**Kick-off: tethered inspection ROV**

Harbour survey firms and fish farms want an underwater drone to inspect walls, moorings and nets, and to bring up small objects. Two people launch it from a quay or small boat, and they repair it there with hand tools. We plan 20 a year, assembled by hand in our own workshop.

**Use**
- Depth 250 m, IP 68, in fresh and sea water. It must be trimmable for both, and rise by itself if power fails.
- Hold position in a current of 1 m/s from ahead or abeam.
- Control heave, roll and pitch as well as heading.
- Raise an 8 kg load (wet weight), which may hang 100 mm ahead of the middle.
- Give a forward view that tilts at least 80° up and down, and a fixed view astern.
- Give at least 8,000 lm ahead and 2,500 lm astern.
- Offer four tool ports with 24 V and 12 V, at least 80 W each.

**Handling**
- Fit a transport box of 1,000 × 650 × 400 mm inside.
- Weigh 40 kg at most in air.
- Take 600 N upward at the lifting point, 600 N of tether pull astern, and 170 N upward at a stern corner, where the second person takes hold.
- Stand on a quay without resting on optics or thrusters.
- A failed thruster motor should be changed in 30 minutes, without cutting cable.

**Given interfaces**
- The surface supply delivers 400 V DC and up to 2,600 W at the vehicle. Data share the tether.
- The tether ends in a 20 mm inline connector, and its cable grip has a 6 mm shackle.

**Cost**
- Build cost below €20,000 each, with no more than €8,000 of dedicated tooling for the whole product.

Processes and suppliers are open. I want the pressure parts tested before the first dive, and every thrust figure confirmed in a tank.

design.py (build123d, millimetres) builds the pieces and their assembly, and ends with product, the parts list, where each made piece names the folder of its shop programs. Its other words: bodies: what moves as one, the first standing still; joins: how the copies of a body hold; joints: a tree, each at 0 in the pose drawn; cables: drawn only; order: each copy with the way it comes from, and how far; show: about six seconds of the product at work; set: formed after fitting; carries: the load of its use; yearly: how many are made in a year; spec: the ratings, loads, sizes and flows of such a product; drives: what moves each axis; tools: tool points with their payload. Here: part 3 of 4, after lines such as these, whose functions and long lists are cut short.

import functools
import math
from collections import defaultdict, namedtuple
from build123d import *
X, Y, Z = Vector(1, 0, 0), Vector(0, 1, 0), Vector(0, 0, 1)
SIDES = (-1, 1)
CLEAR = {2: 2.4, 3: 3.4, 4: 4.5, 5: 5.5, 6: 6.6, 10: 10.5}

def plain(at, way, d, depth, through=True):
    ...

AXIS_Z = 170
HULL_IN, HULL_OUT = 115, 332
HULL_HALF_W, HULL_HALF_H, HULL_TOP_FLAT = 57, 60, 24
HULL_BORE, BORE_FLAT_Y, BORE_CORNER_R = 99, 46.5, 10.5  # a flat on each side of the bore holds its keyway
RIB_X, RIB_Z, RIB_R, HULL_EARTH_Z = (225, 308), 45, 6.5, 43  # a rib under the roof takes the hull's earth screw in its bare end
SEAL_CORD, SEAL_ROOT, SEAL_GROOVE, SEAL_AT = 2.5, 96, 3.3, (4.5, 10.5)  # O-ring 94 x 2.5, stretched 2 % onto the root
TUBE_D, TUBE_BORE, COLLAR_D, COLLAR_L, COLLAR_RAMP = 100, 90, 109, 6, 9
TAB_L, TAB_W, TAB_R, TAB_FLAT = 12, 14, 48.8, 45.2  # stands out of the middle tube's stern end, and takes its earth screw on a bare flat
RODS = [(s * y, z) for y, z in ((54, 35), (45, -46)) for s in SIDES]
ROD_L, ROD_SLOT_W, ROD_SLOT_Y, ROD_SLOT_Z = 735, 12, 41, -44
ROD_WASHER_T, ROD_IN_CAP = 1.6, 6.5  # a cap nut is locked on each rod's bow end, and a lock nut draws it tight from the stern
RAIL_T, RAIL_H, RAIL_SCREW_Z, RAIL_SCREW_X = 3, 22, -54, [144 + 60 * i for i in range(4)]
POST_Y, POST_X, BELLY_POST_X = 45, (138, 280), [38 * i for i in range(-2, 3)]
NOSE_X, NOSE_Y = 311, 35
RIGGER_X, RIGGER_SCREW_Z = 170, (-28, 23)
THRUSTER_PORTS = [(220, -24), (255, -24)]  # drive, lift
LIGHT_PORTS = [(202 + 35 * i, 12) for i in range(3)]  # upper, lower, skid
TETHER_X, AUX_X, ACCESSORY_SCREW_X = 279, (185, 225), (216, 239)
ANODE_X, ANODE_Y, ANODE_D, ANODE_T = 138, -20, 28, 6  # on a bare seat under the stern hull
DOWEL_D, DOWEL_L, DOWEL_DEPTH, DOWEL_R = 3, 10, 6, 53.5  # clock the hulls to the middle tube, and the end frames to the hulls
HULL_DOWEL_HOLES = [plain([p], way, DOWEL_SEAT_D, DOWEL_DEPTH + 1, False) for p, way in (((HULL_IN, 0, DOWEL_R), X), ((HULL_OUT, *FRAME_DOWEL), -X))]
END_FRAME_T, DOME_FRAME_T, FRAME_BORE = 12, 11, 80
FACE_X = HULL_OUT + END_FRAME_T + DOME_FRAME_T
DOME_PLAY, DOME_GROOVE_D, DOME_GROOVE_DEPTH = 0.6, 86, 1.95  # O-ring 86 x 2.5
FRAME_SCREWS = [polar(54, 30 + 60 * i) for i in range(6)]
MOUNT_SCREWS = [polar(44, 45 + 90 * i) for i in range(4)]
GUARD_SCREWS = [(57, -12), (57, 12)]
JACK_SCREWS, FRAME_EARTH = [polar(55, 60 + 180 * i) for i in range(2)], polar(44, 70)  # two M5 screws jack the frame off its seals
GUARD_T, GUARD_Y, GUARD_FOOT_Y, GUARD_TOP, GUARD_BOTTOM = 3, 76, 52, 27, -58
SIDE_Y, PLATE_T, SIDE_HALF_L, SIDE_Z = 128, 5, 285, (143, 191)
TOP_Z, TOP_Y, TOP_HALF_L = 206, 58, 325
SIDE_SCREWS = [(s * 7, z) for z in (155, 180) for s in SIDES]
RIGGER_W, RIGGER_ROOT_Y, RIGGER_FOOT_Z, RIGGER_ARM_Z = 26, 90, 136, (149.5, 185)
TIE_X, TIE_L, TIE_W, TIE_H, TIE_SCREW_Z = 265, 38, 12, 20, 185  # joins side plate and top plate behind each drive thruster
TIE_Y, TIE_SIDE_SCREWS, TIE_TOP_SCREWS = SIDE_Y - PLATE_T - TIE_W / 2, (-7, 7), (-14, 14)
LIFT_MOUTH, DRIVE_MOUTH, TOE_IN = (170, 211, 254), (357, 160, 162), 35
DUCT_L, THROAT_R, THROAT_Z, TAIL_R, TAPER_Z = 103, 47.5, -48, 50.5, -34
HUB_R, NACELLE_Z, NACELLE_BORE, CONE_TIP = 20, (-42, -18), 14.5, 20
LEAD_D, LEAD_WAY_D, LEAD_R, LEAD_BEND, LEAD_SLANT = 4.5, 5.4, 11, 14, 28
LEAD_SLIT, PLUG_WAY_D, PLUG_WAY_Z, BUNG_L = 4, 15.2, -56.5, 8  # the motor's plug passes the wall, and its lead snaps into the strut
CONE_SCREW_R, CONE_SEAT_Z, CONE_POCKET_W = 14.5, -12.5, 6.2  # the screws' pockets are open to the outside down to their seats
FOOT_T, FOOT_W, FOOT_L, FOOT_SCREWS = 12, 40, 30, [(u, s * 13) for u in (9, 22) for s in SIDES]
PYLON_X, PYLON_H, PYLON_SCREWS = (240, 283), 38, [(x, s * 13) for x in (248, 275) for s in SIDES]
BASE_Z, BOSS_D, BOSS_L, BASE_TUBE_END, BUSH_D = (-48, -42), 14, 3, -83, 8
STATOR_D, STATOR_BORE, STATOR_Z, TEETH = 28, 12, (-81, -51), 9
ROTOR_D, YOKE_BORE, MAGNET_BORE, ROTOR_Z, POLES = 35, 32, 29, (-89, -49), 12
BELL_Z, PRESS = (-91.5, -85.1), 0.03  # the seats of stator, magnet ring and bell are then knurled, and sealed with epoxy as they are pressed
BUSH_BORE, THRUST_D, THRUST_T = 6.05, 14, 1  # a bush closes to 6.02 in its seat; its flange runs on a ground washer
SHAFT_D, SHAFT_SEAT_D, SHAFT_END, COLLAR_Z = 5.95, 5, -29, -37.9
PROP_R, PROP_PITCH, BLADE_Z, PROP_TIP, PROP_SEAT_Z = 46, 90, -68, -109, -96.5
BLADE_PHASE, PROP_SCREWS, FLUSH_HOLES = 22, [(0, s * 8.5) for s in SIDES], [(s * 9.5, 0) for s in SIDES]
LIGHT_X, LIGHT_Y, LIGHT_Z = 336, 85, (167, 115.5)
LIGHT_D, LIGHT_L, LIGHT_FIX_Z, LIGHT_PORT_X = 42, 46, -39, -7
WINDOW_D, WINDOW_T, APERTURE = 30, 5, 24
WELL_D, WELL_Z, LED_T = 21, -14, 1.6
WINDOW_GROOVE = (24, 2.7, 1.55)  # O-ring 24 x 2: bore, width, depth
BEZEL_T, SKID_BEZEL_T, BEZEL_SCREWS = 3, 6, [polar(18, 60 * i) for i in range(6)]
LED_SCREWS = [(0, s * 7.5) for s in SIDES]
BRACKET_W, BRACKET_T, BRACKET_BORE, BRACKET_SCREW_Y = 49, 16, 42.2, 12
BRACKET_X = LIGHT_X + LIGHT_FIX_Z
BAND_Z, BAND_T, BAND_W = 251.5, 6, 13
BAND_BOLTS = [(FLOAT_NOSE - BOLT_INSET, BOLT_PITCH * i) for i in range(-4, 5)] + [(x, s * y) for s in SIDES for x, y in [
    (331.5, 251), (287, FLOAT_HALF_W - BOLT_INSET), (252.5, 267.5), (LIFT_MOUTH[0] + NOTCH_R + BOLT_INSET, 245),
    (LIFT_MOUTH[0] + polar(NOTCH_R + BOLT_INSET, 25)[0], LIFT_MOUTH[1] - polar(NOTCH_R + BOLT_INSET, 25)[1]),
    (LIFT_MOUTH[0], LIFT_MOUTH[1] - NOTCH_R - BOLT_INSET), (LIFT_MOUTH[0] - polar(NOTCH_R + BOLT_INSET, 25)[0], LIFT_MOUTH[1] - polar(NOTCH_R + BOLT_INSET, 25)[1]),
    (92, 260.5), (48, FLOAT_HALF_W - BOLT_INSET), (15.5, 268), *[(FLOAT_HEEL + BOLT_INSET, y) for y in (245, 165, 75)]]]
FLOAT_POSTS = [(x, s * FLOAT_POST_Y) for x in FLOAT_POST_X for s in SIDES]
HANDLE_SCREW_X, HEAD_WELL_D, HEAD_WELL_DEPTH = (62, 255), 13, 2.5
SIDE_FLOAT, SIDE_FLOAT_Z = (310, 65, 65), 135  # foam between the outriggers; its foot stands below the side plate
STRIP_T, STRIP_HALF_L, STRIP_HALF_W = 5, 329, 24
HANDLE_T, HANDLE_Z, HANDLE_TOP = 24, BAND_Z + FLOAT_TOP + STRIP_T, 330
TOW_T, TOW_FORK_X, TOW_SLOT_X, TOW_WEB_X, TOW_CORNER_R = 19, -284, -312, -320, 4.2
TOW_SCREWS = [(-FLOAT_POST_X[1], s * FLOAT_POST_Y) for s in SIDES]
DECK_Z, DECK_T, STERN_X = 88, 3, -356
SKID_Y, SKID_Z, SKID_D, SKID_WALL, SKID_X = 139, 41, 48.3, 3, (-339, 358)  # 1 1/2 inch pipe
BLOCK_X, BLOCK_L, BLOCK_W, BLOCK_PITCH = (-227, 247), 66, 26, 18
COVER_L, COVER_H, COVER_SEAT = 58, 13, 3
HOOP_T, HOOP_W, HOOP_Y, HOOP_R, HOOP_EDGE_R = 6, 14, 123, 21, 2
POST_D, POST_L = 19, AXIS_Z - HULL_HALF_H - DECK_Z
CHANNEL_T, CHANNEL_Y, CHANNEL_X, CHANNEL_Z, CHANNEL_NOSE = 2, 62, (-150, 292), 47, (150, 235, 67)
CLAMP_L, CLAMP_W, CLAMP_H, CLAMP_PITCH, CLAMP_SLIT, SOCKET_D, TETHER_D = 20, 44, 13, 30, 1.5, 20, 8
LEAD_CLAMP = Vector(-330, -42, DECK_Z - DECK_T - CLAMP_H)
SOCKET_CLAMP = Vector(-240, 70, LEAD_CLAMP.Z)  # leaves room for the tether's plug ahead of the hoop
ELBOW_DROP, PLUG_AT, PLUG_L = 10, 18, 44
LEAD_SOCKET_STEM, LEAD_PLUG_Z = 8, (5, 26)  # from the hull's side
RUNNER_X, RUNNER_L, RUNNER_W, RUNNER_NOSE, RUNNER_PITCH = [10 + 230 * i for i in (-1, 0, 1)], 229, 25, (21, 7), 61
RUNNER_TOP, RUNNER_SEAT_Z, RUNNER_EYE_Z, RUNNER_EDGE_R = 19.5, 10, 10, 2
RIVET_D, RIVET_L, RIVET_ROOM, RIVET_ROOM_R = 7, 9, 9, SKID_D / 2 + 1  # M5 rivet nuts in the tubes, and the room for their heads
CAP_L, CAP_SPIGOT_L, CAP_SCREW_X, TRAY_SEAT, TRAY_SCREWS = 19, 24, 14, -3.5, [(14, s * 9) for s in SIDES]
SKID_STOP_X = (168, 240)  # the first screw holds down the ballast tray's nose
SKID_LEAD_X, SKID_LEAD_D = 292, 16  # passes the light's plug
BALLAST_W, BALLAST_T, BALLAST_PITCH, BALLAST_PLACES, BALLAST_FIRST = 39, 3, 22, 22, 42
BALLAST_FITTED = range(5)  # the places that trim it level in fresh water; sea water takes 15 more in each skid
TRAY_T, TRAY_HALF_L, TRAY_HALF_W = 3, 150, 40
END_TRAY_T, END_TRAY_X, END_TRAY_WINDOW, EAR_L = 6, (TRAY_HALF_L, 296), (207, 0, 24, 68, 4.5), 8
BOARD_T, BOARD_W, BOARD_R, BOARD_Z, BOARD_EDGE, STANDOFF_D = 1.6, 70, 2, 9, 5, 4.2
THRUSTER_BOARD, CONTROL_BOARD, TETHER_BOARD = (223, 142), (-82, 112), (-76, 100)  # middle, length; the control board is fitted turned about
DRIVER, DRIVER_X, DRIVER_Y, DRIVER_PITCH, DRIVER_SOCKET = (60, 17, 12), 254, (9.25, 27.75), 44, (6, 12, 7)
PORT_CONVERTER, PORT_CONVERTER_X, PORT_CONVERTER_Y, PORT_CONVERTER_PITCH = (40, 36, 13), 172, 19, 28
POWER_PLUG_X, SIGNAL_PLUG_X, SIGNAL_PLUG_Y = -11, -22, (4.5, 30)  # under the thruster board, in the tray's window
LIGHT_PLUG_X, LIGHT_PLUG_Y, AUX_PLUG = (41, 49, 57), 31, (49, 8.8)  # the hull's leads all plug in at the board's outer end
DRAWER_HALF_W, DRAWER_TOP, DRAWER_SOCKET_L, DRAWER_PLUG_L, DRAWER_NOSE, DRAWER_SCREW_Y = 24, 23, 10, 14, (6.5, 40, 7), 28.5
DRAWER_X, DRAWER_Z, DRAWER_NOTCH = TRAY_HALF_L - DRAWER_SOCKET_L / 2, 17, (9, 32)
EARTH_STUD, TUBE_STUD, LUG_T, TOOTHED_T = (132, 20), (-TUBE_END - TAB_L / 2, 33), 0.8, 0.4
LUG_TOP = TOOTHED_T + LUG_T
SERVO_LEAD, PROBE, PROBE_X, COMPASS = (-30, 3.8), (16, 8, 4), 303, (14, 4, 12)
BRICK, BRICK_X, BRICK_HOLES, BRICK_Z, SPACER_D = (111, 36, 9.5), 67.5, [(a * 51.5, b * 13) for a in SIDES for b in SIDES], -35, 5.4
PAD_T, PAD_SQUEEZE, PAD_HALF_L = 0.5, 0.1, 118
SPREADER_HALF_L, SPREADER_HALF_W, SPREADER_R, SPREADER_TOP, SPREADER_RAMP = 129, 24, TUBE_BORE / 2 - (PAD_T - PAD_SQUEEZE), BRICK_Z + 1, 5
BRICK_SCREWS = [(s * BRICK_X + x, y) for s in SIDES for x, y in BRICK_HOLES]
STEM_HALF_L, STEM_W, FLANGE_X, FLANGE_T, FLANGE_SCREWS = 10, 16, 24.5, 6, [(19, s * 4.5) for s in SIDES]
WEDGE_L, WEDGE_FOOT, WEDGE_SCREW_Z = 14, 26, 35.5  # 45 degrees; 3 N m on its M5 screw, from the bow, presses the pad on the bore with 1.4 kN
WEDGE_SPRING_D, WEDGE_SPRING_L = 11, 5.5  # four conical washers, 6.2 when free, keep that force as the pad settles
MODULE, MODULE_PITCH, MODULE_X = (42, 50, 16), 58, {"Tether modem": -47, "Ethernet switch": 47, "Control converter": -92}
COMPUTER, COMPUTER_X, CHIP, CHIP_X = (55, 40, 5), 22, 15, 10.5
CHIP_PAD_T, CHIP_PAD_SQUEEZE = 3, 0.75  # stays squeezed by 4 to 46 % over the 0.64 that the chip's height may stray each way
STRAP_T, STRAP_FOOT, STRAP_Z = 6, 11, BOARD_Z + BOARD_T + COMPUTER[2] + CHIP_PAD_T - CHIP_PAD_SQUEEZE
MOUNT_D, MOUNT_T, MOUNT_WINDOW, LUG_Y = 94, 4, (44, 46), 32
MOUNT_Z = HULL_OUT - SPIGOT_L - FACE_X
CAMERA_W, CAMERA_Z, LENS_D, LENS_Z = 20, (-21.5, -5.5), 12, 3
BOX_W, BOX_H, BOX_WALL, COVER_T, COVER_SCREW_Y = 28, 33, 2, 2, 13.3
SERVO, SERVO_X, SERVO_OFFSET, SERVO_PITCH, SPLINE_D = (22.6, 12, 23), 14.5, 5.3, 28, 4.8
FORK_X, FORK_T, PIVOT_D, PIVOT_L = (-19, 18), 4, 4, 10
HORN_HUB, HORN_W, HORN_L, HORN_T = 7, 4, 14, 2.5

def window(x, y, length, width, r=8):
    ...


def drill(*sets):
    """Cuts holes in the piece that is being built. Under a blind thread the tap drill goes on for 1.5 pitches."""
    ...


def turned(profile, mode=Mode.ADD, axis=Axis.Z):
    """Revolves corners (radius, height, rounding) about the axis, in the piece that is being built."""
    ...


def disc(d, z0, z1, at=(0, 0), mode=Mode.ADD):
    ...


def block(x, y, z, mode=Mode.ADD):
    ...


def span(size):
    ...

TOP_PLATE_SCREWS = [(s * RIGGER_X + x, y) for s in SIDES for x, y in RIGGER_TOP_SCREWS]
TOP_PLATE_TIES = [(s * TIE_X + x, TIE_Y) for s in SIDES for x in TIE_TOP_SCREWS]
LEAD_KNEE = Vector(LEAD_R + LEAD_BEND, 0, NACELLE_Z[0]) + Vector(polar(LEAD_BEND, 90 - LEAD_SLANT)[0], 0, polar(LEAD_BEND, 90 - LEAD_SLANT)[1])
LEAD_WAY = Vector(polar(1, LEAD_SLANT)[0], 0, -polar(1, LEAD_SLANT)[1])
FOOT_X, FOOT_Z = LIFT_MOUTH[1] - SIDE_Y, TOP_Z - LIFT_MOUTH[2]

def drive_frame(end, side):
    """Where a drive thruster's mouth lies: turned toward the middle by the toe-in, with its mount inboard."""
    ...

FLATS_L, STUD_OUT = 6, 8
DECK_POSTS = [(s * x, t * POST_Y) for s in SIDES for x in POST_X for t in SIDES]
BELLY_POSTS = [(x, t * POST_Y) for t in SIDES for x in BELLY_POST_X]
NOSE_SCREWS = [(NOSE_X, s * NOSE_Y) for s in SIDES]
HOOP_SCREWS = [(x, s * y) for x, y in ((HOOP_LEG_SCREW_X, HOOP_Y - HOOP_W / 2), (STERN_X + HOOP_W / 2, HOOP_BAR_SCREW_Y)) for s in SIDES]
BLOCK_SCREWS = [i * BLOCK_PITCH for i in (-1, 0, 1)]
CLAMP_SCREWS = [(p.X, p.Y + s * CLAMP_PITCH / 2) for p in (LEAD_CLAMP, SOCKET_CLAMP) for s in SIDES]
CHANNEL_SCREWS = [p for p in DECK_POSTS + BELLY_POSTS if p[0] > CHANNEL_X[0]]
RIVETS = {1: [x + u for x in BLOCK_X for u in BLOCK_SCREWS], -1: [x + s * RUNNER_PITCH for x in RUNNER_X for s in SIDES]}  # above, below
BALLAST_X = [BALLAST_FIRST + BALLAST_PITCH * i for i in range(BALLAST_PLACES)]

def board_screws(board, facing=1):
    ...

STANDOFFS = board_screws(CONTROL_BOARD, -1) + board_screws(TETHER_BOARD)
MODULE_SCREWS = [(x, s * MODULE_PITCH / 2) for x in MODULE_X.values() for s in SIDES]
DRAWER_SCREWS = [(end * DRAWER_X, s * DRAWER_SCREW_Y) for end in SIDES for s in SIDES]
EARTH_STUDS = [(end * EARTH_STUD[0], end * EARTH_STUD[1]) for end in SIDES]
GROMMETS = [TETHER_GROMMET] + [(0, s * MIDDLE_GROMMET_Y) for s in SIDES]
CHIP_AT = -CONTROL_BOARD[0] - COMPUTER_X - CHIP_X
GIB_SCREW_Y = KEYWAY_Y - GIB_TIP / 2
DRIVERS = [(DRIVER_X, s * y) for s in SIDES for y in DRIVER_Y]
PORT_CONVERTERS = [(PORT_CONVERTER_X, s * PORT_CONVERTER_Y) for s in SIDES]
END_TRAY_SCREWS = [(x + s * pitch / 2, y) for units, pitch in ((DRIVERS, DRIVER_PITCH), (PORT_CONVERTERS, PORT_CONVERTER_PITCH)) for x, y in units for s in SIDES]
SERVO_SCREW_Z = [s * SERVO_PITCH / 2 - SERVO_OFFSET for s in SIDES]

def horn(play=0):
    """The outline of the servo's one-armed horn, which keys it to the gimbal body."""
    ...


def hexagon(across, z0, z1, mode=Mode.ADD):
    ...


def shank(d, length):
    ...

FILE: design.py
def cap_screw(d, length):
    head, key = {2: (3.8, 1.5), 3: (5.5, 2.5), 4: (7, 3), 5: (8.5, 4)}[d]
    with BuildPart() as screw:
        turned([*shank(d, length), (head / 2, 0), (head / 2, 0.9 * d), (head / 2 - 0.1 * d, d), (0, d)])
        hexagon(key, 0.45 * d, d, Mode.SUBTRACT)
    return screw.part


def button_screw(d, length):
    head, key = {3: (5.7, 2), 4: (7.6, 2.5), 5: (9.5, 3), 6: (10.5, 4)}[d]
    with BuildPart() as screw:
        turned([*shank(d, length), (head / 2, 0), (head / 2, 0.3 * d, 0.4 * d), (0.7 * key, 0.55 * d), (0, 0.55 * d)])
        hexagon(key, 0.15 * d, d, Mode.SUBTRACT)
    return screw.part


def pan_screw(d, length):
    head, high = {2.2: (4.2, 1.83), 4: (8, 3.1)}[d]
    with BuildPart() as screw:
        turned([*shank(d, length), (head / 2, 0), (head / 2, high, 0.55 * high), (0, high)])
        for w, h in ((0.5, 0.12), (0.12, 0.5)):
            block(span(w * head), span(h * head), (0.4 * high, high), Mode.SUBTRACT)
    return screw.part


def nut(d, across, high, collar=0):
    with BuildPart() as part:
        hexagon(across, 0, high)
        if collar:
            turned([(0, high), (0.47 * across, high), (0.47 * across, collar, 0.1 * across), (0, collar)])
        disc(d, 0, high + collar, mode=Mode.SUBTRACT)
    return part.part


def cap_nut(d, across, high, top):
    with BuildPart() as part:
        hexagon(across, 0, high)
        turned([(0, high), (0.47 * across, high), (0.47 * across, top, 0.46 * across), (0, top)])
        disc(d, 0, 1.5 * d, mode=Mode.SUBTRACT)
    return part.part


def sleeve(bore, *steps):
    """A round part with a bore, from steps (diameter, z from, z to)."""
    with BuildPart() as part:
        for step in steps:
            disc(*step)
        if bore:
            disc(bore, min(s[1] for s in steps), max(s[2] for s in steps), mode=Mode.SUBTRACT)
    return part.part


def o_ring(bore, cord):
    with BuildPart() as ring:
        Torus((bore + cord) / 2, cord / 2)
    return ring.part


def fitting(thread, stem, across, high, body=None, bore=0):
    """A bolt or bulkhead fitting: the stem toward -z, the hexagon on the work, and a round body (diameter, top) beyond."""
    with BuildPart() as part:
        turned([*shank(thread, stem), (0, 0)])
        hexagon(across, 0, high)
        if body:
            turned([(0, high), (body[0] / 2, high), (body[0] / 2, body[1], 1), (0, body[1])])
        if bore:
            disc(bore, -stem, 40, mode=Mode.SUBTRACT)
    return part.part


def make_stator():
    with BuildPart() as stator:
        with BuildSketch(Plane.XY.offset(STATOR_Z[0])):
            Circle(STATOR_D / 2)
            with PolarLocations(STATOR_D / 2, TEETH, 20):
                Rectangle(3, 1.6, mode=Mode.SUBTRACT)
            Circle(STATOR_BORE / 2, mode=Mode.SUBTRACT)
        extrude(amount=STATOR_Z[1] - STATOR_Z[0])
    return stator.part


def make_magnet_ring():
    with BuildPart() as ring:
        disc(ROTOR_D, *ROTOR_Z)
        disc(YOKE_BORE, *ROTOR_Z, mode=Mode.SUBTRACT)
        with BuildSketch(Plane.XY.offset(STATOR_Z[0])):
            with PolarLocations(MAGNET_BORE / 2 + 1, POLES):
                Rectangle(2, 6)
        extrude(amount=STATOR_Z[1] - STATOR_Z[0])
    return ring.part


def make_shaft_collar():
    with BuildPart() as collar:
        add(sleeve(6, (12, 0, 8)))
        drill(plain([(6, 0, 4)], -X, 3, 4))
    return collar.part


def make_bush():
    with BuildPart() as bush:
        add(sleeve(BUSH_BORE, (BUSH_D + PRESS, -7, 0), (THRUST_D, 0, 1)))
        with BuildSketch(Plane.XY.offset(1)):
            with PolarLocations(THRUST_D / 3, 3):
                Rectangle(THRUST_D / 2, 1)
        extrude(amount=-0.3, mode=Mode.SUBTRACT)
    return bush.part


def make_led():
    with BuildPart() as led:
        disc(20, 0, LED_T)
        disc(6, LED_T, LED_T + 1.5)
        drill(plain([(u, v, 0) for u, v in LED_SCREWS], Z, CLEAR[2], LED_T), plain([(LIGHT_PORT_X - 1, 0, 0)], Z, 2, LED_T))
    return led.part


def make_reflector():
    with BuildPart() as reflector:
        top = -WINDOW_T - WELL_Z - LED_T
        turned([(3.3, 0), (4.1, 0), (5.4, 3), (10.3, top - 0.8), (10.3, top), (9.6, top), (4.7, 3)])
    return reflector.part


def make_camera():
    with BuildPart() as camera:
        block(span(CAMERA_W), span(CAMERA_W), CAMERA_Z)
        turned([(0, CAMERA_Z[1]), (LENS_D / 2, CAMERA_Z[1]), (LENS_D / 2, LENS_Z, 0.6), (4, LENS_Z), (4, LENS_Z - 1), (0, LENS_Z - 0.4)])
    return camera.part


def make_servo():
    with BuildPart() as servo:
        block((-SERVO_X - SERVO[2], -SERVO_X), span(SERVO[1]), [z - SERVO_OFFSET for z in span(SERVO[0])])
        block((FORK_X[0] - 2, FORK_X[0]), span(SERVO[1]), [z - SERVO_OFFSET for z in span(SERVO_PITCH + 4.6)])
        drill(plain([(FORK_X[0], 0, z) for z in SERVO_SCREW_Z], -X, CLEAR[2], 2), plain([(-SERVO_X, 0, 0)], -X, SPLINE_D + 0.1, 5))
    return servo.part


def make_servo_horn():
    with BuildPart() as output:
        extrude(Plane.YZ.offset(-BOX_W / 2) * horn(), HORN_T, dir=X)
        add(Solid.make_cylinder(SPLINE_D / 2, 6, Plane((-SERVO_X - 4.9, 0, 0), z_dir=X)))
        drill(plain([(3 - SERVO_X, 0, 0)], -X, 2, 7))
    return output.part


def make_pivot_screw():
    with BuildPart() as screw:
        turned([*shank(3, FORK_T), (PIVOT_D / 2 - 0.01, 0), (PIVOT_D / 2 - 0.01, PIVOT_L), (3.5, PIVOT_L), (3.5, PIVOT_L + 3, 0.3), (0, PIVOT_L + 3)])
        hexagon(2, PIVOT_L + 1, PIVOT_L + 3, Mode.SUBTRACT)
    return screw.part


def make_module():
    """A potted module on z = 0, with two ears for M3 screws."""
    with BuildPart() as module:
        extrude(window(0, 0, *MODULE[:2], 2), MODULE[2])
        extrude(window(0, 0, 12, MODULE_PITCH + 7, 3), 2)
        drill(plain([(0, s * MODULE_PITCH / 2, 0) for s in SIDES], Z, CLEAR[3], 2))
    return module.part


def cased(size, pitch, socket=None):
    """A unit in an aluminium case on z = 0, with two M3 holes in its base and a keyed socket on its end."""
    with BuildPart() as unit:
        extrude(window(0, 0, *size[:2], 2), size[2])
        if socket:
            block((size[0] / 2, size[0] / 2 + socket[0]), span(socket[1]), (size[2] - socket[2], size[2]))
        drill(plain([(s * pitch / 2, 0, 0) for s in SIDES], Z, 3, 5))
    return unit.part

def make_brick():
    with BuildPart() as brick:
        extrude(window(0, 0, *BRICK[:2], 4), BRICK[2])
        drill(plain([(x, y, 0) for x, y in BRICK_HOLES], Z, CLEAR[3], BRICK[2]))
    return brick.part


def make_computer():
    with BuildPart() as computer:
        extrude(window(0, 0, *COMPUTER[:2], 3), 3)
        block((CHIP_X - CHIP / 2, CHIP_X + CHIP / 2), span(CHIP), (3, COMPUTER[2]))
        block((-18, -3), span(11), (3, COMPUTER[2] - 1))
    return computer.part


def make_chip_pad():
    with BuildPart() as pad:
        block(span(CHIP), span(CHIP), (0, CHIP_PAD_T))
    return pad.part


def make_gap_pad():
    with BuildPart() as pad:
        with BuildSketch(Plane.YZ):
            Circle(SPREADER_R + PAD_T)
            Circle(SPREADER_R, mode=Mode.SUBTRACT)
            Rectangle(2 * SPREADER_HALF_W - 2, TUBE_BORE, align=(Align.CENTER, Align.MAX), mode=Mode.INTERSECT)
        extrude(amount=PAD_HALF_L, both=True)
    return pad.part


def drawer_nose(play=0):
    return Plane.YZ.offset(TRAY_HALF_L) * window(0, DRAWER_Z, DRAWER_NOSE[1] + 2 * play, DRAWER_NOSE[2] + 2 * play, 2 + play)


def make_drawer_socket():
    with BuildPart() as socket:
        x = (TRAY_HALF_L - DRAWER_SOCKET_L, TRAY_HALF_L)
        block(x, span(2 * DRAWER_HALF_W), (0, DRAWER_TOP))
        block(x, span(2 * DRAWER_SCREW_Y + 9), (0, 2))
        extrude(drawer_nose(0.3), -DRAWER_NOSE[0] - 0.5, mode=Mode.SUBTRACT)
        drill(plain([(DRAWER_X, s * DRAWER_SCREW_Y, 0) for s in SIDES], Z, CLEAR[3], 2))
    return socket.part


def make_drawer_plug():
    with BuildPart() as plug:
        block((TRAY_HALF_L, TRAY_HALF_L + DRAWER_PLUG_L), span(2 * DRAWER_HALF_W), (BOARD_Z + BOARD_T, DRAWER_TOP))
        extrude(drawer_nose(), -DRAWER_NOSE[0])
        chamfer(plug.edges().group_by(Axis.X)[0], 1.5)
    return plug.part


def make_leak_probe():
    """About the hull's axis, bent to its floor."""
    with BuildPart() as probe:
        r, x = HULL_BORE / 2, PROBE[0] / 2
        block((-x, x), span(PROBE[1]), (-r, PROBE[2] - r))
        turned([(0, -x), (r, -x), (r, x), (0, x)], Mode.INTERSECT, Axis.X)
    return probe.part


def make_compass():
    with BuildPart() as compass:
        block(span(COMPASS[0]), (BOX_H / 2, BOX_H / 2 + COMPASS[1]), (CAMERA_Z[0] + 1.5, CAMERA_Z[0] + 1.5 + COMPASS[2]))
    return compass.part


TETHER_STEM, TETHER_BACK = 11, (16, 12)  # its potted back lifts the 400 V contacts clear of the bilge


def make_tether_connector():
    with BuildPart() as elbow:
        add(fitting(20, TETHER_STEM, 27, 2 * ELBOW_DROP))
        add(Solid.make_cylinder(8, PLUG_AT + 8, Plane((0, 0, ELBOW_DROP), z_dir=X)))
        disc(TETHER_BACK[0], -TETHER_STEM - TETHER_BACK[1], -TETHER_STEM)
    return elbow.part


def make_tether_plug():
    with BuildPart() as plug:
        turned([(8, 0), (9.5, 0), (9.5, 26, 1.5), (7, 26), (5, PLUG_L), (0, PLUG_L), (0, 8), (8, 8)])
    return plug.part


def make_lead_plug():
    with BuildPart() as plug:
        root, tip = LEAD_PLUG_Z
        turned([(6, root), (7.25, root), (7.25, root + 12, 1), (5, root + 12), (3.5, tip), (0, tip), (0, root + 6), (6, root + 6)])
    return plug.part


def make_rivet_nut():
    """As set: the thin head on the tube's crown, the bulge behind its wall."""
    with BuildPart() as rivet:
        add(sleeve(5, (8, 0, 0.5), (RIVET_D, -RIVET_L, 0), (8.6, -4.6, -3.45)))
        disc(5.6, -3, 0.5, mode=Mode.SUBTRACT)
    return rivet.part


def make_skid_grommet():
    """About the skid's axis, bent to its wall."""
    with BuildPart() as grommet:
        inner, outer, lip = SKID_D / 2 - SKID_WALL, SKID_D / 2, 1.2
        turned([(inner - lip, -20), (outer + lip, -20), (outer + lip, 20), (inner - lip, 20)], axis=Axis.X)
        disc(SKID_LEAD_D + 4, 0, SKID_D, mode=Mode.INTERSECT)
        with BuildPart(mode=Mode.SUBTRACT):
            turned([(inner, -20), (outer, -20), (outer, 20), (inner, 20)], axis=Axis.X)
            disc(SKID_LEAD_D, 0, SKID_D, mode=Mode.SUBTRACT)
        disc(SKID_LEAD_D - 4, 0, SKID_D, mode=Mode.SUBTRACT)
    return grommet.part


# ======== Places and order of assembly ========
# Screws in tapped metal, inserts and rivet nuts, and the tie rods' cap nuts, are set with thread locker. The wedge and the gibs are drawn tight once their trays are home.
places, joins, bodies, joints, drives = defaultdict(list), [], {"frame": []}, [], []
HERE = Location()


def at(point, up=Z, frame=HERE, across=None):
    """The place at a point of a frame, with its z axis along up."""
    return frame * Plane(point, x_dir=across, z_dir=up).location


def axis_of(place, way=Z):
    return [round(v, 6) for v in (place * Pos(way)).position - place.position]


class Steps(list):
    """The steps that build the product, or a group that is built aside."""

    def put(self, piece, locations, way=Z, travel=40, **how):
        """Copies that come in along their own axis `way`; those that come the same way share a step."""
        names, batches = [], defaultdict(list)
        for place in locations:
            places[piece].append(place)
            names.append(f"{piece}-{len(places[piece])}")
            batches[tuple(axis_of(place, way))].append(names[-1])
        self += [{"put": batch, **(how or {"from": list(toward), "travel": travel})} for toward, batch in batches.items()]
        return names

    def one(self, piece, place, way=Z, travel=40, **how):
        return self.put(piece, [place], way, travel, **how)[0]

    def screws(self, piece, points, up=Z, frame=HERE):
        return self.put(piece, [at(p, up, frame) for p in points], travel=int(piece.rpartition("x")[2].split(".")[0]) + 25)

    def group(self, name, steps, way, travel):
        self += [{"group": name, "steps": steps}, {"put": ["@" + name], "from": list(way), "travel": travel}]


ENDS, HANDS = {1: "bow", -1: "stern"}, {1: "port", -1: "starboard"}
HULL = Pos(0, 0, AXIS_Z)


def half(end):
    return Rot(0, 0, 0 if end > 0 else 180)


def face(end):
    """The dome's centre, z out of the hull and y up."""
    return at((end * FACE_X, 0, AXIS_Z), end * X, across=end * Y)


def lift_frame(end, side):
    return at((end * LIFT_MOUTH[0], side * LIFT_MOUTH[1], LIFT_MOUTH[2]), across=-side * Y)


def thruster(name, duct_piece, place, hand):
    rotor, motor, unit = Steps(), Steps(), Steps()
    bell = rotor.one("Rotor bell", place)
    washer = rotor.one("Thrust washer", place * Pos(0, 0, BELL_Z[1]), travel=10)
    shaft = rotor.one("Rotor shaft", place, travel=15)
    magnets = rotor.one("Magnet ring", place, travel=60)
    base = motor.one("Motor base", place)
    stator = motor.one("Stator", place, -Z)
    bushes = motor.put("Bush", [at((0, 0, BASE_Z[1] + BOSS_L), Z, place), at((0, 0, BASE_TUBE_END), -Z, place)], travel=15)
    motor.group(name + " rotor", rotor, axis_of(place, -Z), 60)
    collar = motor.one("Shaft collar", place * Pos(0, 0, COLLAR_Z), travel=15)
    grub = motor.screws("Set screw M3x3", [(SHAFT_D / 2 + 3, 0, COLLAR_Z + 4)], X, place)
    duct = unit.one(duct_piece, place)
    ring = unit.one("Duct ring", place, travel=20)
    unit.group(name + " motor", motor, axis_of(place, -Z), 90)
    bung = unit.one("Duct bung", at((THROAT_R, 0, PLUG_WAY_Z), X, place), path=[axis_of(place, -12 * X), axis_of(place, -70 * Z)])
    unit.one("Cone", place)
    unit.screws("Cap screw M3x35", [(0, s * CONE_SCREW_R, CONE_SEAT_Z) for s in SIDES], Z, place)
    prop = unit.one("Right propeller" if hand > 0 else "Left propeller", place, -Z, 60)
    prop_screws = unit.screws("Cap screw M3x10", [(u, v, PROP_SEAT_Z) for u, v in PROP_SCREWS], -Z, place)
    joins.extend([[bell, shaft, "press"], [bell, magnets, "press"], [stator, base, "press"], [ring, duct, "glue"], [bung, duct, "press"], *[[b, base, "press"] for b in bushes]])
    bodies[name + " rotor"] = [bell, washer, shaft, magnets, collar, prop, *grub, *prop_screws]
    joints.append({"name": name, "type": "hinge", "on": "frame", "moves": name + " rotor", "at": (place * Pos(0, 0, BLADE_Z)).position, "axis": axis_of(place, hand * Z)})
    drives.append({"joint": name, "by": [stator, magnets], "rated": 0.7, "peak": 0.9, "speed": 21000, "brake": False})  # direct drive, 3500 rpm
    return unit, duct


def light(place, bezel):
    unit = Steps()
    unit.one("Light body", place)
    unit.one("Penetrator", at((LIGHT_PORT_X, 0, -LIGHT_L), -Z, place))
    unit.one("LED", place * Pos(0, 0, WELL_Z))
    unit.screws("Cap screw M2x5", [(u, v, WELL_Z + LED_T) for u, v in LED_SCREWS], Z, place)
    unit.one("Reflector", place * Pos(0, 0, WELL_Z + LED_T))
    unit.one("Window O-ring", place * Pos(0, 0, 1 - WINDOW_T - WINDOW_GROOVE[2]))
    unit.one("Window", place)
    unit.one(bezel, place)
    unit.screws("Cap screw M3x10", [(u, v, BEZEL_T) for u, v in BEZEL_SCREWS], Z, place)
    return unit


def earth(unit, place, screw="Button screw M3x6"):
    """A ring lug and a toothed washer, on bare metal."""
    unit.one("Toothed washer", place)
    unit.one("Earth lug", place * Pos(0, 0, TOOTHED_T))
    unit.screws(screw, [(0, 0, LUG_TOP)], Z, place)


def end_frame(end):
    unit, place = Steps(), face(end) * Pos(0, 0, HULL_OUT - FACE_X)
    unit.one("End frame", place)
    unit.put("Hull O-ring", [place * Pos(0, 0, -z) for z in SEAL_AT], -Z)
    if end > 0:
        unit.group("gimbal", gimbal(), -X, 70)
    else:
        unit.one("Stern camera mount", face(end), -Z, 70)
    unit.screws("Cap screw M3x10", [(u, v, MOUNT_Z - MOUNT_T) for u, v in MOUNT_SCREWS], -Z, face(end))
    earth(unit, at((*FRAME_EARTH, MOUNT_Z), -Z, face(end)))
    return unit


def camera(unit, name, place):
    return [unit.one(name, place, -Z, 60), unit.one("Camera cover", place, -Z, 60),
            *unit.screws("Tapping screw 2.2x6.5", [(0, s * COVER_SCREW_Y, CAMERA_Z[0] - COVER_T) for s in SIDES], -Z, place)]


def gimbal():
    unit, place = Steps(), face(1)
    base = unit.one("Gimbal base", place)
    cradle = Steps()
    case, output = (Steps().one(piece, place) for piece in ("Servo", "Servo horn"))
    unit.append({"put": [case, output], "from": axis_of(place, -X), "travel": 30})
    unit.screws("Tapping screw 2.2x6.5", [(FORK_X[0] - 2, 0, z) for z in SERVO_SCREW_Z], -X, place)
    body, insert = cradle.one("Gimbal body", place), cradle.one("Insert M3", at((BOX_W / 2, 0, 0), X, place), travel=10)
    unit += [{"group": "cradle", "steps": cradle}, {"put": ["@cradle"], "path": [axis_of(place, 3 * X), axis_of(place, 50 * Z)]}]
    screw = unit.put("Cap screw M2x5", [at((FORK_T - BOX_W / 2, 0, 0), X, place)], path=[axis_of(place, 8 * X), axis_of(place, 40 * Z)])
    bush = unit.one("Pivot bush", at((FORK_X[1], 0, 0), X, place), travel=10)
    pivot = unit.one("Pivot screw", at((BOX_W / 2, 0, 0), X, place), travel=25)
    bodies["camera"] = [body, insert, output, pivot, *screw, *camera(unit, "Bow camera", place)]
    joins.extend([[insert, body, "press"], [bush, base, "glue"]])
    joints.append({"name": "camera tilt", "type": "hinge", "on": "frame", "moves": "camera", "at": place.position, "axis": [0, -1, 0], "range": [-90, 90]})
    drives.append({"joint": "camera tilt", "by": [case, output], "rated": 0.2, "peak": 0.3, "speed": 120, "brake": False})
    return unit


def tray_set():
    unit = Steps()
    tray = unit.one("Electronics tray", HULL)
    joins.extend([s, tray, "press"] for s in unit.put("Standoff", [HULL * Pos(x, y, -TRAY_T) for x, y in STANDOFFS], -Z, 20))
    joins.extend([s, tray, "press"] for s in unit.put("Brick spacer", [HULL * Pos(x, y, 0) for x, y in BRICK_SCREWS], travel=30))
    unit.put("Grommet", [HULL * Pos(x, y, 0) for x, y in GROMMETS], travel=10)
    for name, x in MODULE_X.items():
        unit.one(name, at((x, 0, -TRAY_T), -Z, HULL, X))
    unit.screws("Button screw M3x6", [(x, y, -TRAY_T - 2) for x, y in MODULE_SCREWS], -Z, HULL)
    for x, y in EARTH_STUDS:
        earth(unit, at((x, y, -TRAY_T), -Z, HULL))
    unit.put("Drawer socket", [HULL * half(end) for end in SIDES])
    unit.screws("Button screw M3x6", [(x, y, 2) for x, y in DRAWER_SCREWS], Z, HULL)
    unit.one("Clamp post", HULL, -Z, 60)
    unit.screws("Button screw M3x8", [(-x, y, 0) for x, y in FLANGE_SCREWS], Z, HULL)
    return unit


def chassis():
    """Converters, clamp post and strap are set on thermal grease."""
    unit, top = Steps(), BOARD_Z + BOARD_T
    spreader = unit.one("Heat spreader", HULL)
    joins.append([unit.one("Gap pad", HULL, -Z), spreader, "glue"])
    unit.put("Bus converter", [HULL * Pos(s * BRICK_X, 0, BRICK_Z) for s in SIDES])
    unit.group("tray", tray_set(), Z, 40)
    unit.screws("Cap screw M3x40", [(x, y, 0) for x, y in BRICK_SCREWS], Z, HULL)
    unit.one("Tether board", HULL * Pos(TETHER_BOARD[0], 0, BOARD_Z))
    control = HULL * half(-1) * Pos(CONTROL_BOARD[0], 0, 0)
    board, computer = unit.one("Control board", control * Pos(0, 0, BOARD_Z)), unit.one("Computer module", control * Pos(COMPUTER_X, 0, top))
    unit.screws("Button screw M3x6", [(x, y, top) for x, y in STANDOFFS], Z, HULL)
    joins.extend([[computer, board, "solder"], [unit.one("Chip pad", HULL * Pos(CHIP_AT, 0, top + COMPUTER[2])), computer, "glue"]])
    unit.one("Heat strap", HULL)
    unit.screws("Cap screw M3x35", [(x, y, STRAP_Z + STRAP_T) for x, y in FLANGE_SCREWS], Z, HULL)
    unit.one("Clamp wedge", HULL)
    unit.one("Washer M5", at((WEDGE_L, 0, WEDGE_SCREW_Z), X, HULL))
    unit.one("Conical washers", at((WEDGE_L + 1, 0, WEDGE_SCREW_Z), X, HULL))
    unit.screws("Cap screw M5x30", [(WEDGE_L + 1 + WEDGE_SPRING_L, 0, WEDGE_SCREW_Z)], X, HULL)
    return unit


def end_tray(end):
    """Controllers, converters and both edges are set on thermal grease."""
    unit, place, t, top = Steps(), HULL * half(end), END_TRAY_T / 2, BOARD_Z + BOARD_T
    tray = unit.one("End tray", place)
    joins.extend([s, tray, "press"] for s in unit.put("Standoff", [place * Pos(x, y, -t) for x, y in board_screws(THRUSTER_BOARD)], -Z, 20))
    for piece, points in (("Motor controller", DRIVERS), ("Port converter", PORT_CONVERTERS)):
        unit.put(piece, [at((x, y, -t), -Z, place, X) for x, y in points])
    unit.screws("Button screw M3x10", [(x, y, t) for x, y in END_TRAY_SCREWS], Z, place)
    board = unit.one("Thruster board", place * Pos(THRUSTER_BOARD[0], 0, BOARD_Z))
    joins.append([unit.one("Drawer plug", place), board, "solder"])
    unit.screws("Button screw M3x6", [(x, y, top) for x, y in board_screws(THRUSTER_BOARD)], Z, place)
    unit.one("Tray gib", place, Y)
    unit.screws("Cap screw M3x25", [(END_TRAY_X[1], GIB_SCREW_Y, 0)], X, place)
    return unit


def end_hull(end):
    unit, place = Steps(), HULL * half(end)
    hull = unit.one("End hull", place)
    for holes in HULL_DOWEL_HOLES:
        joins.append([unit.one("Dowel", at(holes.at[0] + holes.way * DOWEL_DEPTH, -holes.way, place), travel=15), hull, "press"])
    for s in SIDES:
        spare = ["Lead socket"] * 2 if end > 0 else ["Depth sensor" if s > 0 else "Temperature sensor", "Port plug"]
        for piece, (x, z) in zip(["Lead socket"] * 3 + spare, THRUSTER_PORTS + LIGHT_PORTS):
            unit.one(piece, at((x, s * HULL_HALF_W, z), s * Y, place))
    unit.put("Auxiliary connector", [at((x, 0, -HULL_HALF_H), -Z, place) for x in AUX_X])
    unit.one("Tether connector" if end < 0 else "Vent plug", at((TETHER_X, 0, -HULL_HALF_H), -Z, place, X))
    unit.screws("Pan screw M4x8", [(x, POST_Y, -HULL_HALF_H) for x in ACCESSORY_SCREW_X], -Z, place)
    joins.append([unit.one("Leak probe", place * Pos(PROBE_X, 0, 0), path=[[0, 0, 10], [end * 50, 0, 0]]), hull, "glue"])
    earth(unit, at((RIB_X[1], 0, HULL_EARTH_Z), X, place))
    return unit


def skid(side):
    unit, cap, axis = Steps(), Steps(), Pos(0, side * SKID_Y, SKID_Z)
    tube = unit.one(HANDS[side].capitalize() + " skid tube", axis)
    joins.extend([r, tube, "stake"] for r in unit.put("Rivet nut", [at((x, 0, up * SKID_D / 2), up * Z, axis) for up, xs in RIVETS.items() for x in xs], travel=15))
    unit.one("Skid grommet", axis * Pos(SKID_LEAD_X, 0, 0), travel=15)
    for x in RUNNER_X:
        unit.one("Runner", Pos(x, side * SKID_Y, 0), -Z)
    unit.screws("Cap screw M5x16", [(x, side * SKID_Y, RUNNER_SEAT_Z) for x in RIVETS[-1]], -Z)
    unit.group(HANDS[side] + " skid light", light(at((SKID_X[1], 0, 0), X, axis, -side * Y), "Skid bezel"), X, 70)
    unit.screws("Button screw M4x10", [(SKID_X[1] + LIGHT_FIX_Z, -side * SKID_D / 2, 0)], -side * Y, axis)
    unit.screws("Button screw M3x6", [(x, -side * SKID_D / 2, 0) for x in SKID_STOP_X], -side * Y, axis)
    stern = axis * Pos(SKID_X[0], 0, 0)
    cap.one("Skid cap", stern)
    cap.one("Ballast tray", stern * Pos(0, 0, TRAY_SEAT - BALLAST_T), -Z)
    cap.screws("Button screw M4x12", [(x, y, TRAY_SEAT - BALLAST_T) for x, y in TRAY_SCREWS], -Z, stern)
    for piece, up, z in (("Ballast bolt", -Z, TRAY_SEAT - BALLAST_T), ("Ballast nut", Z, TRAY_SEAT)):
        cap.put(piece, [at((BALLAST_X[i], 0, z), up, stern, X) for i in BALLAST_FITTED])
    unit.group(HANDS[side] + " ballast", cap, -X, 540)
    unit.screws("Button screw M4x12", [(CAP_SCREW_X, 0, SKID_D / 2)], Z, stern)
    return unit


def undercarriage():
    unit, under = Steps(), DECK_Z - DECK_T
    unit.one("Deck", Pos(0, 0, under))
    unit.one("Stern hoop", Pos(0, 0, under - HOOP_T), -Z)
    unit.screws("Button screw M4x8", [(x, y, DECK_Z) for x, y in HOOP_SCREWS])
    unit.one("Accessory channel", Pos(0, 0, under), -Z)
    for piece, grip in (("Strain relief", Pos(LEAD_CLAMP)), ("Tether socket", Pos(SOCKET_CLAMP))):
        joins.append([unit.one("Tether clamp", grip, -Z), unit.one(piece, at((0, 0, 0), -X, grip, -Z), -Z, 45), "clamp"])
        unit.screws("Cap screw M5x35", [(0, s * CLAMP_PITCH / 2, -CLAMP_H) for s in SIDES], -Z, grip)
    unit.put("Cap nut M5", [Pos(x, y, DECK_Z) for x, y in CLAMP_SCREWS])
    unit.put("Deck post", [Pos(x, y, DECK_Z) for x, y in BELLY_POSTS + DECK_POSTS])
    unit.one("Nose block", Pos(NOSE_X, 0, DECK_Z))
    unit.put("Belly bar", [Pos(0, s * POST_Y, DECK_Z + POST_L) for s in SIDES])
    unit.screws("Cap screw M5x35", [(x, y, under - CHANNEL_T) for x, y in BELLY_POSTS], -Z)
    for side in SIDES:
        unit.put("Skid block", [Pos(x, side * SKID_Y, SKID_Z) for x in BLOCK_X], -Z)
        unit.group(HANDS[side] + " skid", skid(side), -Z, 60)
        unit.one("Block cover", Pos(BLOCK_X[1], side * SKID_Y, DECK_Z))
        unit.screws("Button screw M5x35", [(x + u, side * SKID_Y, DECK_Z + rise) for x, rise in zip(BLOCK_X, (0, COVER_SEAT)) for u in BLOCK_SCREWS])
    return unit


def side_set(side):
    unit, inner = Steps(), side * (SIDE_Y - PLATE_T)
    plate = unit.one("Side plate", at((0, side * SIDE_Y + PLATE_T * (side < 0), 0), -Y, across=X))
    joins.append([unit.one("Side float", Pos(0, inner - side * SIDE_FLOAT[1] / 2, SIDE_FLOAT_Z) * half(side), -Y), plate, "glue"])
    for end in SIDES:
        unit.one("Plate tie", Pos(end * TIE_X, 0, 0) * half(side), -Y)
        unit.screws("Button screw M4x16", [(end * TIE_X + x, side * SIDE_Y, TIE_SCREW_Z) for x in TIE_SIDE_SCREWS], side * Y)
        name = f"{ENDS[end]} {HANDS[side]} drive"
        steps, duct = thruster(name, "Drive duct", drive_frame(end, side), end * side)
        holes = [(end * x, DRIVE_MOUTH[2] + z) for x, z in PYLON_SCREWS]
        joins.extend([i, duct, "press"] for i in steps.put("Insert M4", [at((x, side * SIDE_Y, z), -side * Y) for x, z in holes], travel=12))
        unit.group(name, steps, side * Y, 40)
        unit.screws("Cap screw M4x12", [(x, inner, z) for x, z in holes], -side * Y)
    return unit


def top_set(side):
    unit = Steps()
    unit.one("Top plate", Pos(0, 0, TOP_Z - PLATE_T) * half(side))
    for end, piece, heights in ((1, "Bow light bracket", LIGHT_Z), (-1, "Stern light bracket", LIGHT_Z[:1])):
        unit.one(piece, Pos(end * BRACKET_X, side * LIGHT_Y, 0) * half(side), -Z)
        unit.screws("Button screw M5x16", [(end * BRACKET_X, side * LIGHT_Y + s * BRACKET_SCREW_Y, TOP_Z) for s in SIDES])
        for z in heights:
            unit.group(f"{ENDS[end]} {HANDS[side]} light at {z}", light(at((end * LIGHT_X, side * LIGHT_Y, z), end * X, across=side * Y), "Bezel"), end * X, 60)
        unit.screws("Button screw M4x10", [(end * BRACKET_X, side * (LIGHT_Y + BRACKET_W / 2), z) for z in heights], side * Y)
    return unit


def buoyancy_float(end):
    unit, place, seam = Steps(), Pos(0, 0, BAND_Z) * half(end), 0.2
    lid = Steps()
    joins.append([unit.one("Lower float shell", place), unit.one("Lower float core", place), "glue"])
    joins.append([lid.one("Upper float core", place), lid.one("Upper float shell", place), "glue"])
    unit.group(ENDS[end] + " float's upper half", lid, Z, 40)
    for up in SIDES:
        unit.one("Float band", at((0, 0, up * seam), up * Z, place, X))
    unit.screws("Button screw M3x18", [(x, y, BAND_T + seam) for x, y in BAND_BOLTS], Z, place)
    unit.put("Lock nut M3", [at((x, y, -BAND_T - seam), -Z, place) for x, y in BAND_BOLTS])
    return unit

def vehicle():
    order = Steps()
    tube = order.one("Middle tube", at((0, 0, AXIS_Z), X, across=Z))
    order.put("Hull O-ring", [at((end * (HULL_IN + x), 0, AXIS_Z), end * X) for end in SIDES for x in SEAL_AT])
    earth(order, at((TUBE_STUD[0], 0, TAB_FLAT), -Z, HULL), "Button screw M3x5")
    order.group("chassis", chassis(), X, 2 * TRAY_HALF_L)
    earth(order, at((*TUBE_STUD, 0), Z, HULL))
    for end in (1, -1):
        order.group(ENDS[end] + " hull", end_hull(end), end * X, 50)

    for end in SIDES:
        order.group(ENDS[end] + " tray", end_tray(end), end * X, 200)
        earth(order, at((END_TRAY_X[1], EARTH_STUD[1], 0), X, HULL * half(end)))
    order.group("bow frame", end_frame(1), X, 50)
    stern = end_frame(-1)
    camera(stern, "Stern camera", face(-1))
    joins.append([stern.one("Compass", face(-1), path=[[0, 0, 2], [-40, 0, 0]]), "Stern camera mount-1", "glue"])
    order.group("stern frame", stern, -X, 50)

    for end in SIDES:
        order.one("Dome O-ring", face(end) * Pos(0, 0, SEAL_CORD / 2 - DOME_FRAME_T - DOME_GROOVE_DEPTH))
        order.one("Dome", face(end), travel=60)
        order.one("Dome frame", face(end) * Pos(0, 0, -DOME_FRAME_T), travel=70)
        order.put("Washer M4", [face(end) * Pos(u, v, 0) for u, v in FRAME_SCREWS])
        order.screws("Cap screw M4x20", [(u, v, 0.8) for u, v in FRAME_SCREWS], Z, face(end))
        order.one("Left guard", face(end))
        order.one("Right guard", face(end))
        order.screws("Button screw M4x10", [(s * u, v, GUARD_T) for u, v in GUARD_SCREWS for s in SIDES], Z, face(end))
    rod_seats = [Vector(u, v, GUARD_T if v < 0 else 0) for u, v in RODS]
    order.put("Tie rod", [face(1) * Pos(p + (ROD_WASHER_T + ROD_IN_CAP) * Z) for p in rod_seats], travel=ROD_L + 10)
    for end, piece in ((1, "Cap nut M6"), (-1, "Lock nut M6")):
        order.put("Washer M6", [face(end) * Pos(p) for p in rod_seats])
        order.put(piece, [face(end) * Pos(p + ROD_WASHER_T * Z) for p in rod_seats])

    for side in SIDES:
        for end in SIDES:
            order.one("Lower rail", at((0, side * (HULL_HALF_W + RAIL_T / 2), -HULL_HALF_H), -end * Y, HULL, end * X), -end * side * Z)
            order.screws("Button screw M4x8", [(end * x, side * (HULL_HALF_W + RAIL_T), RAIL_SCREW_Z) for x in RAIL_SCREW_X], side * Y, HULL)
            order.one("Outrigger", Pos(end * RIGGER_X, 0, 0) * half(side), Y)
            order.screws("Cap screw M5x40", [(end * RIGGER_X, side * RIGGER_ROOT_Y, z) for z in RIGGER_SCREW_Z], side * Y, HULL)
        order.group(HANDS[side] + " side plate", side_set(side), side * Y, 80)
        seats = [Vector(end * RIGGER_X + x, side * SIDE_Y, z) for end in SIDES for x, z in SIDE_SCREWS]
        order.put("Washer M4", [at(p, side * Y) for p in seats])
        order.screws("Pan screw M4x16", [p + 0.8 * side * Y for p in seats], side * Y)
        order.group(HANDS[side] + " top plate", top_set(side), Z, 150)
        order.screws("Button screw M5x16", [(x, side * y, TOP_Z) for x, y in TOP_PLATE_SCREWS])
        order.screws("Button screw M4x16", [(x, side * y, TOP_Z) for x, y in TOP_PLATE_TIES])
        for end in SIDES:
            name, place = f"{ENDS[end]} {HANDS[side]} lift", lift_frame(end, side)
            order.group(name, thruster(name, "Lift duct", place, -end * side)[0], side * Y, 60)
            order.screws("Cap screw M4x12", [(FOOT_X + u, v, FOOT_Z + FOOT_T - 5) for u, v in FOOT_SCREWS], Z, place)
        for ports in ({1: LIGHT_PORTS, -1: LIGHT_PORTS[:1]}, dict.fromkeys(SIDES, THRUSTER_PORTS)):
            order.put("Lead plug", [at((end * x, side * HULL_HALF_W, z), side * Y, HULL) for end in SIDES for x, z in ports[end]], path=[[0, side * 10, 0], [0, 0, -80]])

    order.one("Tether plug", at((-TETHER_X - PLUG_AT, 0, -HULL_HALF_H - ELBOW_DROP), -X, HULL), travel=120)
    order.group("undercarriage", undercarriage(), -Z, 60)
    under = DECK_Z - DECK_T
    order.put("Wide washer M5", [at((*p, under), -Z) for p in DECK_POSTS + NOSE_SCREWS if p not in CHANNEL_SCREWS])
    order.screws("Cap screw M5x35", [(x, y, under - CHANNEL_T) for x, y in DECK_POSTS + NOSE_SCREWS], -Z)

    joins.append([order.one("Saddle float", HERE, travel=60), tube, "glue"])
    feet = [Vector(s * x, y, AXIS_Z + HULL_HALF_H) for s in SIDES for x, y in FLOAT_POSTS]
    order.screws("Set screw M5x16", [p + STUD_OUT * Z for p in feet])
    order.put("Float post", [Pos(p) for p in feet])
    for end in SIDES:
        order.group(ENDS[end] + " float", buoyancy_float(end), Z, 80)
    handle = Steps()
    handle.one("Handle", HERE)
    handle.put("Handle insert", [at((s * x, 0, HANDLE_Z), -Z) for s in SIDES for x in HANDLE_SCREW_X])
    handle.one("Handle strip", Pos(0, 0, HANDLE_Z - STRIP_T), -Z)
    handle.screws("Button screw M6x20", [(s * x, 0, HANDLE_Z - STRIP_T) for s in SIDES for x in HANDLE_SCREW_X], -Z)
    order.group("handle", handle, Z, 30)
    order.screws("Button screw M5x16", [(s * x, y, HANDLE_Z) for s in SIDES for x, y in FLOAT_POSTS if (s * x, y) not in TOW_SCREWS])
    order.one("Tow lug", Pos(0, 0, HANDLE_Z))
    order.screws("Button screw M5x35", [(x, y, HANDLE_Z + TOW_T) for x, y in TOW_SCREWS])

    anode = at((ANODE_X, ANODE_Y, -HULL_HALF_H), -Z, HULL * half(-1))
    order.one("Anode", anode, travel=70)
    order.one("Washer M5", anode * Pos(0, 0, ANODE_T), travel=60)
    order.screws("Cap screw M5x16", [(0, 0, ANODE_T + 1)], Z, anode)
    return order


order = vehicle()


def placed(piece, shape):
    return [place * shape for place in places[piece]]


# ======== Cables; inside the hull ========
SLACK_BEND = 3.11  # diameters
DC, HIGH_VOLTAGE = ("red", "black"), ("brown", "blue")


def cable(d, colour, *corners, last=()):
    """Runs straight between the corners and bends round them."""
    points = [Vector(c) for c in corners]
    ways = [(b - a).normalized() for a, b in zip(points, points[1:])]
    through = [(points[0], ways[0])]
    for p, a, b in zip(points[1:], ways, ways[1:]):
        r, turn = SLACK_BEND * d, math.radians(a.get_angle(b)) / 2
        through += [(p - a * r * math.tan(turn), a), (p + (b - a).normalized() * (r / math.cos(turn) - r), (a + b).normalized()), (p + b * r * math.tan(turn), b)]
    through.append((points[-1], ways[-1]))
    apart = [(p, way) for (p, way), (q, _) in zip(through, through[1:]) if (q - p).length > 0.3 * d] + through[-1:]
    return {"d": d, "finish": colour + " rubber", "through": [["frame", p, way] for p, way in apart] + list(last)}


def wires(d, colours, step, *corners):
    """Single cores side by side, a step apart."""
    return [cable(d, colour, *[Vector(c) + step * (k - (len(colours) - 1) / 2) for c in corners]) for k, colour in enumerate(colours)]


def inside(x, y, z):
    return Vector(x, y, AXIS_Z + z)


def plug(board, at, end=1):
    return inside(end * (board[0] + at[0]), end * at[1], BOARD_Z + BOARD_T)


def over(point, high):
    return inside(point.X, point.Y, high)


def quarter_cables(end, side):
    """The leads of two thrusters and of the lights, each to its plug on the hull and on from the socket inside; the controllers' supplies; one auxiliary port."""
    def mirror_to(*points):
        return [(end * x, side * y, z) for x, y, z in points]

    def within(*points):
        return mirror_to(*[inside(*p) for p in points])

    def motor_lead(frame, reach):
        knee = NACELLE_Z[0] + LEAD_BEND * math.tan(math.radians(45 + LEAD_SLANT / 2))
        return [(frame * Pos(p)).position for p in ((LEAD_R, 0, STATOR_Z[1]), (LEAD_R, 0, knee), LEAD_KNEE + LEAD_WAY * reach)]

    (drive_x, port_z), (lift_x, _) = THRUSTER_PORTS
    low, tip, tail = AXIS_Z + port_z, HULL_HALF_W + LEAD_PLUG_Z[1], HULL_HALF_W - LEAD_SOCKET_STEM
    yield cable(LEAD_D, "black", *motor_lead(lift_frame(end, side), 75.5), *mirror_to((200, 113, 189), (200, 112, low), (lift_x, 103, low), (lift_x, tip, low)))
    yield cable(LEAD_D, "black", *motor_lead(drive_frame(end, side), 88), *mirror_to((drive_x, 100, low), (drive_x, tip, low)))
    socket_x, base = DRIVER_X + DRIVER[0] / 2 + DRIVER_SOCKET[0], -END_TRAY_T / 2 - DRIVER[2]
    power_x, signal_x, socket_z = THRUSTER_BOARD[0] + POWER_PLUG_X, THRUSTER_BOARD[0] + SIGNAL_PLUG_X, base + DRIVER_SOCKET[2] / 2
    for (x, z), y, signal_y in zip(THRUSTER_PORTS, DRIVER_Y, SIGNAL_PLUG_Y):
        for k, colour in enumerate(("black", "white", "yellow"), -1):
            turn = socket_x + 7.5 + 1.3 * k
            yield cable(1.7, colour, *within((x + 1.9 * k, tail, z - 1.3 * k), (x + 1.9 * k, 35, z - 1.3 * k), (turn, y + 2 * k, z - 1.3 * k), (turn, y + 2 * k, socket_z), (socket_x, y + 2 * k, socket_z)))
        yield from wires(2.2, DC, 5 * end * Y, *within((power_x, y, BOARD_Z), (power_x, y, base - 8), (power_x + 18, y, base - 8), (power_x + 18, y, base)))
        yield cable(1.6, "grey", *within((signal_x, signal_y, BOARD_Z), (signal_x, signal_y, base - 12), (power_x + 26, y, base - 12), (power_x + 26, y, base)))
    middle = -(END_TRAY_T + PORT_CONVERTER[2]) / 2
    yield from wires(1.6, (*DC, "white", "yellow", "orange", "black"), 1.7 * Y, *within((signal_x, PORT_CONVERTER_Y, BOARD_Z), (signal_x, PORT_CONVERTER_Y, middle),
                                                                                      (PORT_CONVERTER_X + PORT_CONVERTER[0] / 2, PORT_CONVERTER_Y, middle)))
    x, (plug_x, y), lying = AUX_X[side > 0], AUX_PLUG, BOARD_Z + BOARD_T + 4
    yield cable(5, "black", *within((x, 0, -HULL_BORE / 2), (x, 0, -33), (x + 36, 14, -33), (306, 14, -33), (306, y, lying), (THRUSTER_BOARD[0] + plug_x, y, lying)))

    back, y = LIGHT_X + WELL_Z, LIGHT_Y + LIGHT_PORT_X
    (upper, high), (lower, _), (skid_x, _) = [(x, AXIS_Z + z) for x, z in LIGHT_PORTS]
    ways = [[(back, y, LIGHT_Z[0]), (268, y, LIGHT_Z[0]), (252, 105, 172), (upper, 105, high)],
            [(back, y, LIGHT_Z[1]), (266, y, LIGHT_Z[1]), (lower, 97.5, 125), (lower, 97.5, high)],
            [(SKID_X[1] + WELL_Z, SKID_Y - LIGHT_PORT_X, SKID_Z), (275, SKID_Y - LIGHT_PORT_X, SKID_Z), (308, 136, 85), (skid_x + 4, 128, 106), (skid_x, 98, 125), (skid_x, 98, high)]]
    for way, port, u in zip(ways if end > 0 else ways[:1], LIGHT_PORTS, LIGHT_PLUG_X):
        yield cable(LEAD_D, "black", *mirror_to(*way, (port[0], tip, high)))
        yield cable(2.2, "black", *mirror_to(*wall_to_board(port, tail, plug(THRUSTER_BOARD, (u, LIGHT_PLUG_Y)))))


def wall_to_board(port, tail, top):
    """From a port in the hull's port side to an upright plug."""
    x, z = port
    return inside(x, tail, z), inside(x, 38, z), inside(x - 13, 33, 27), over(top, 27), top
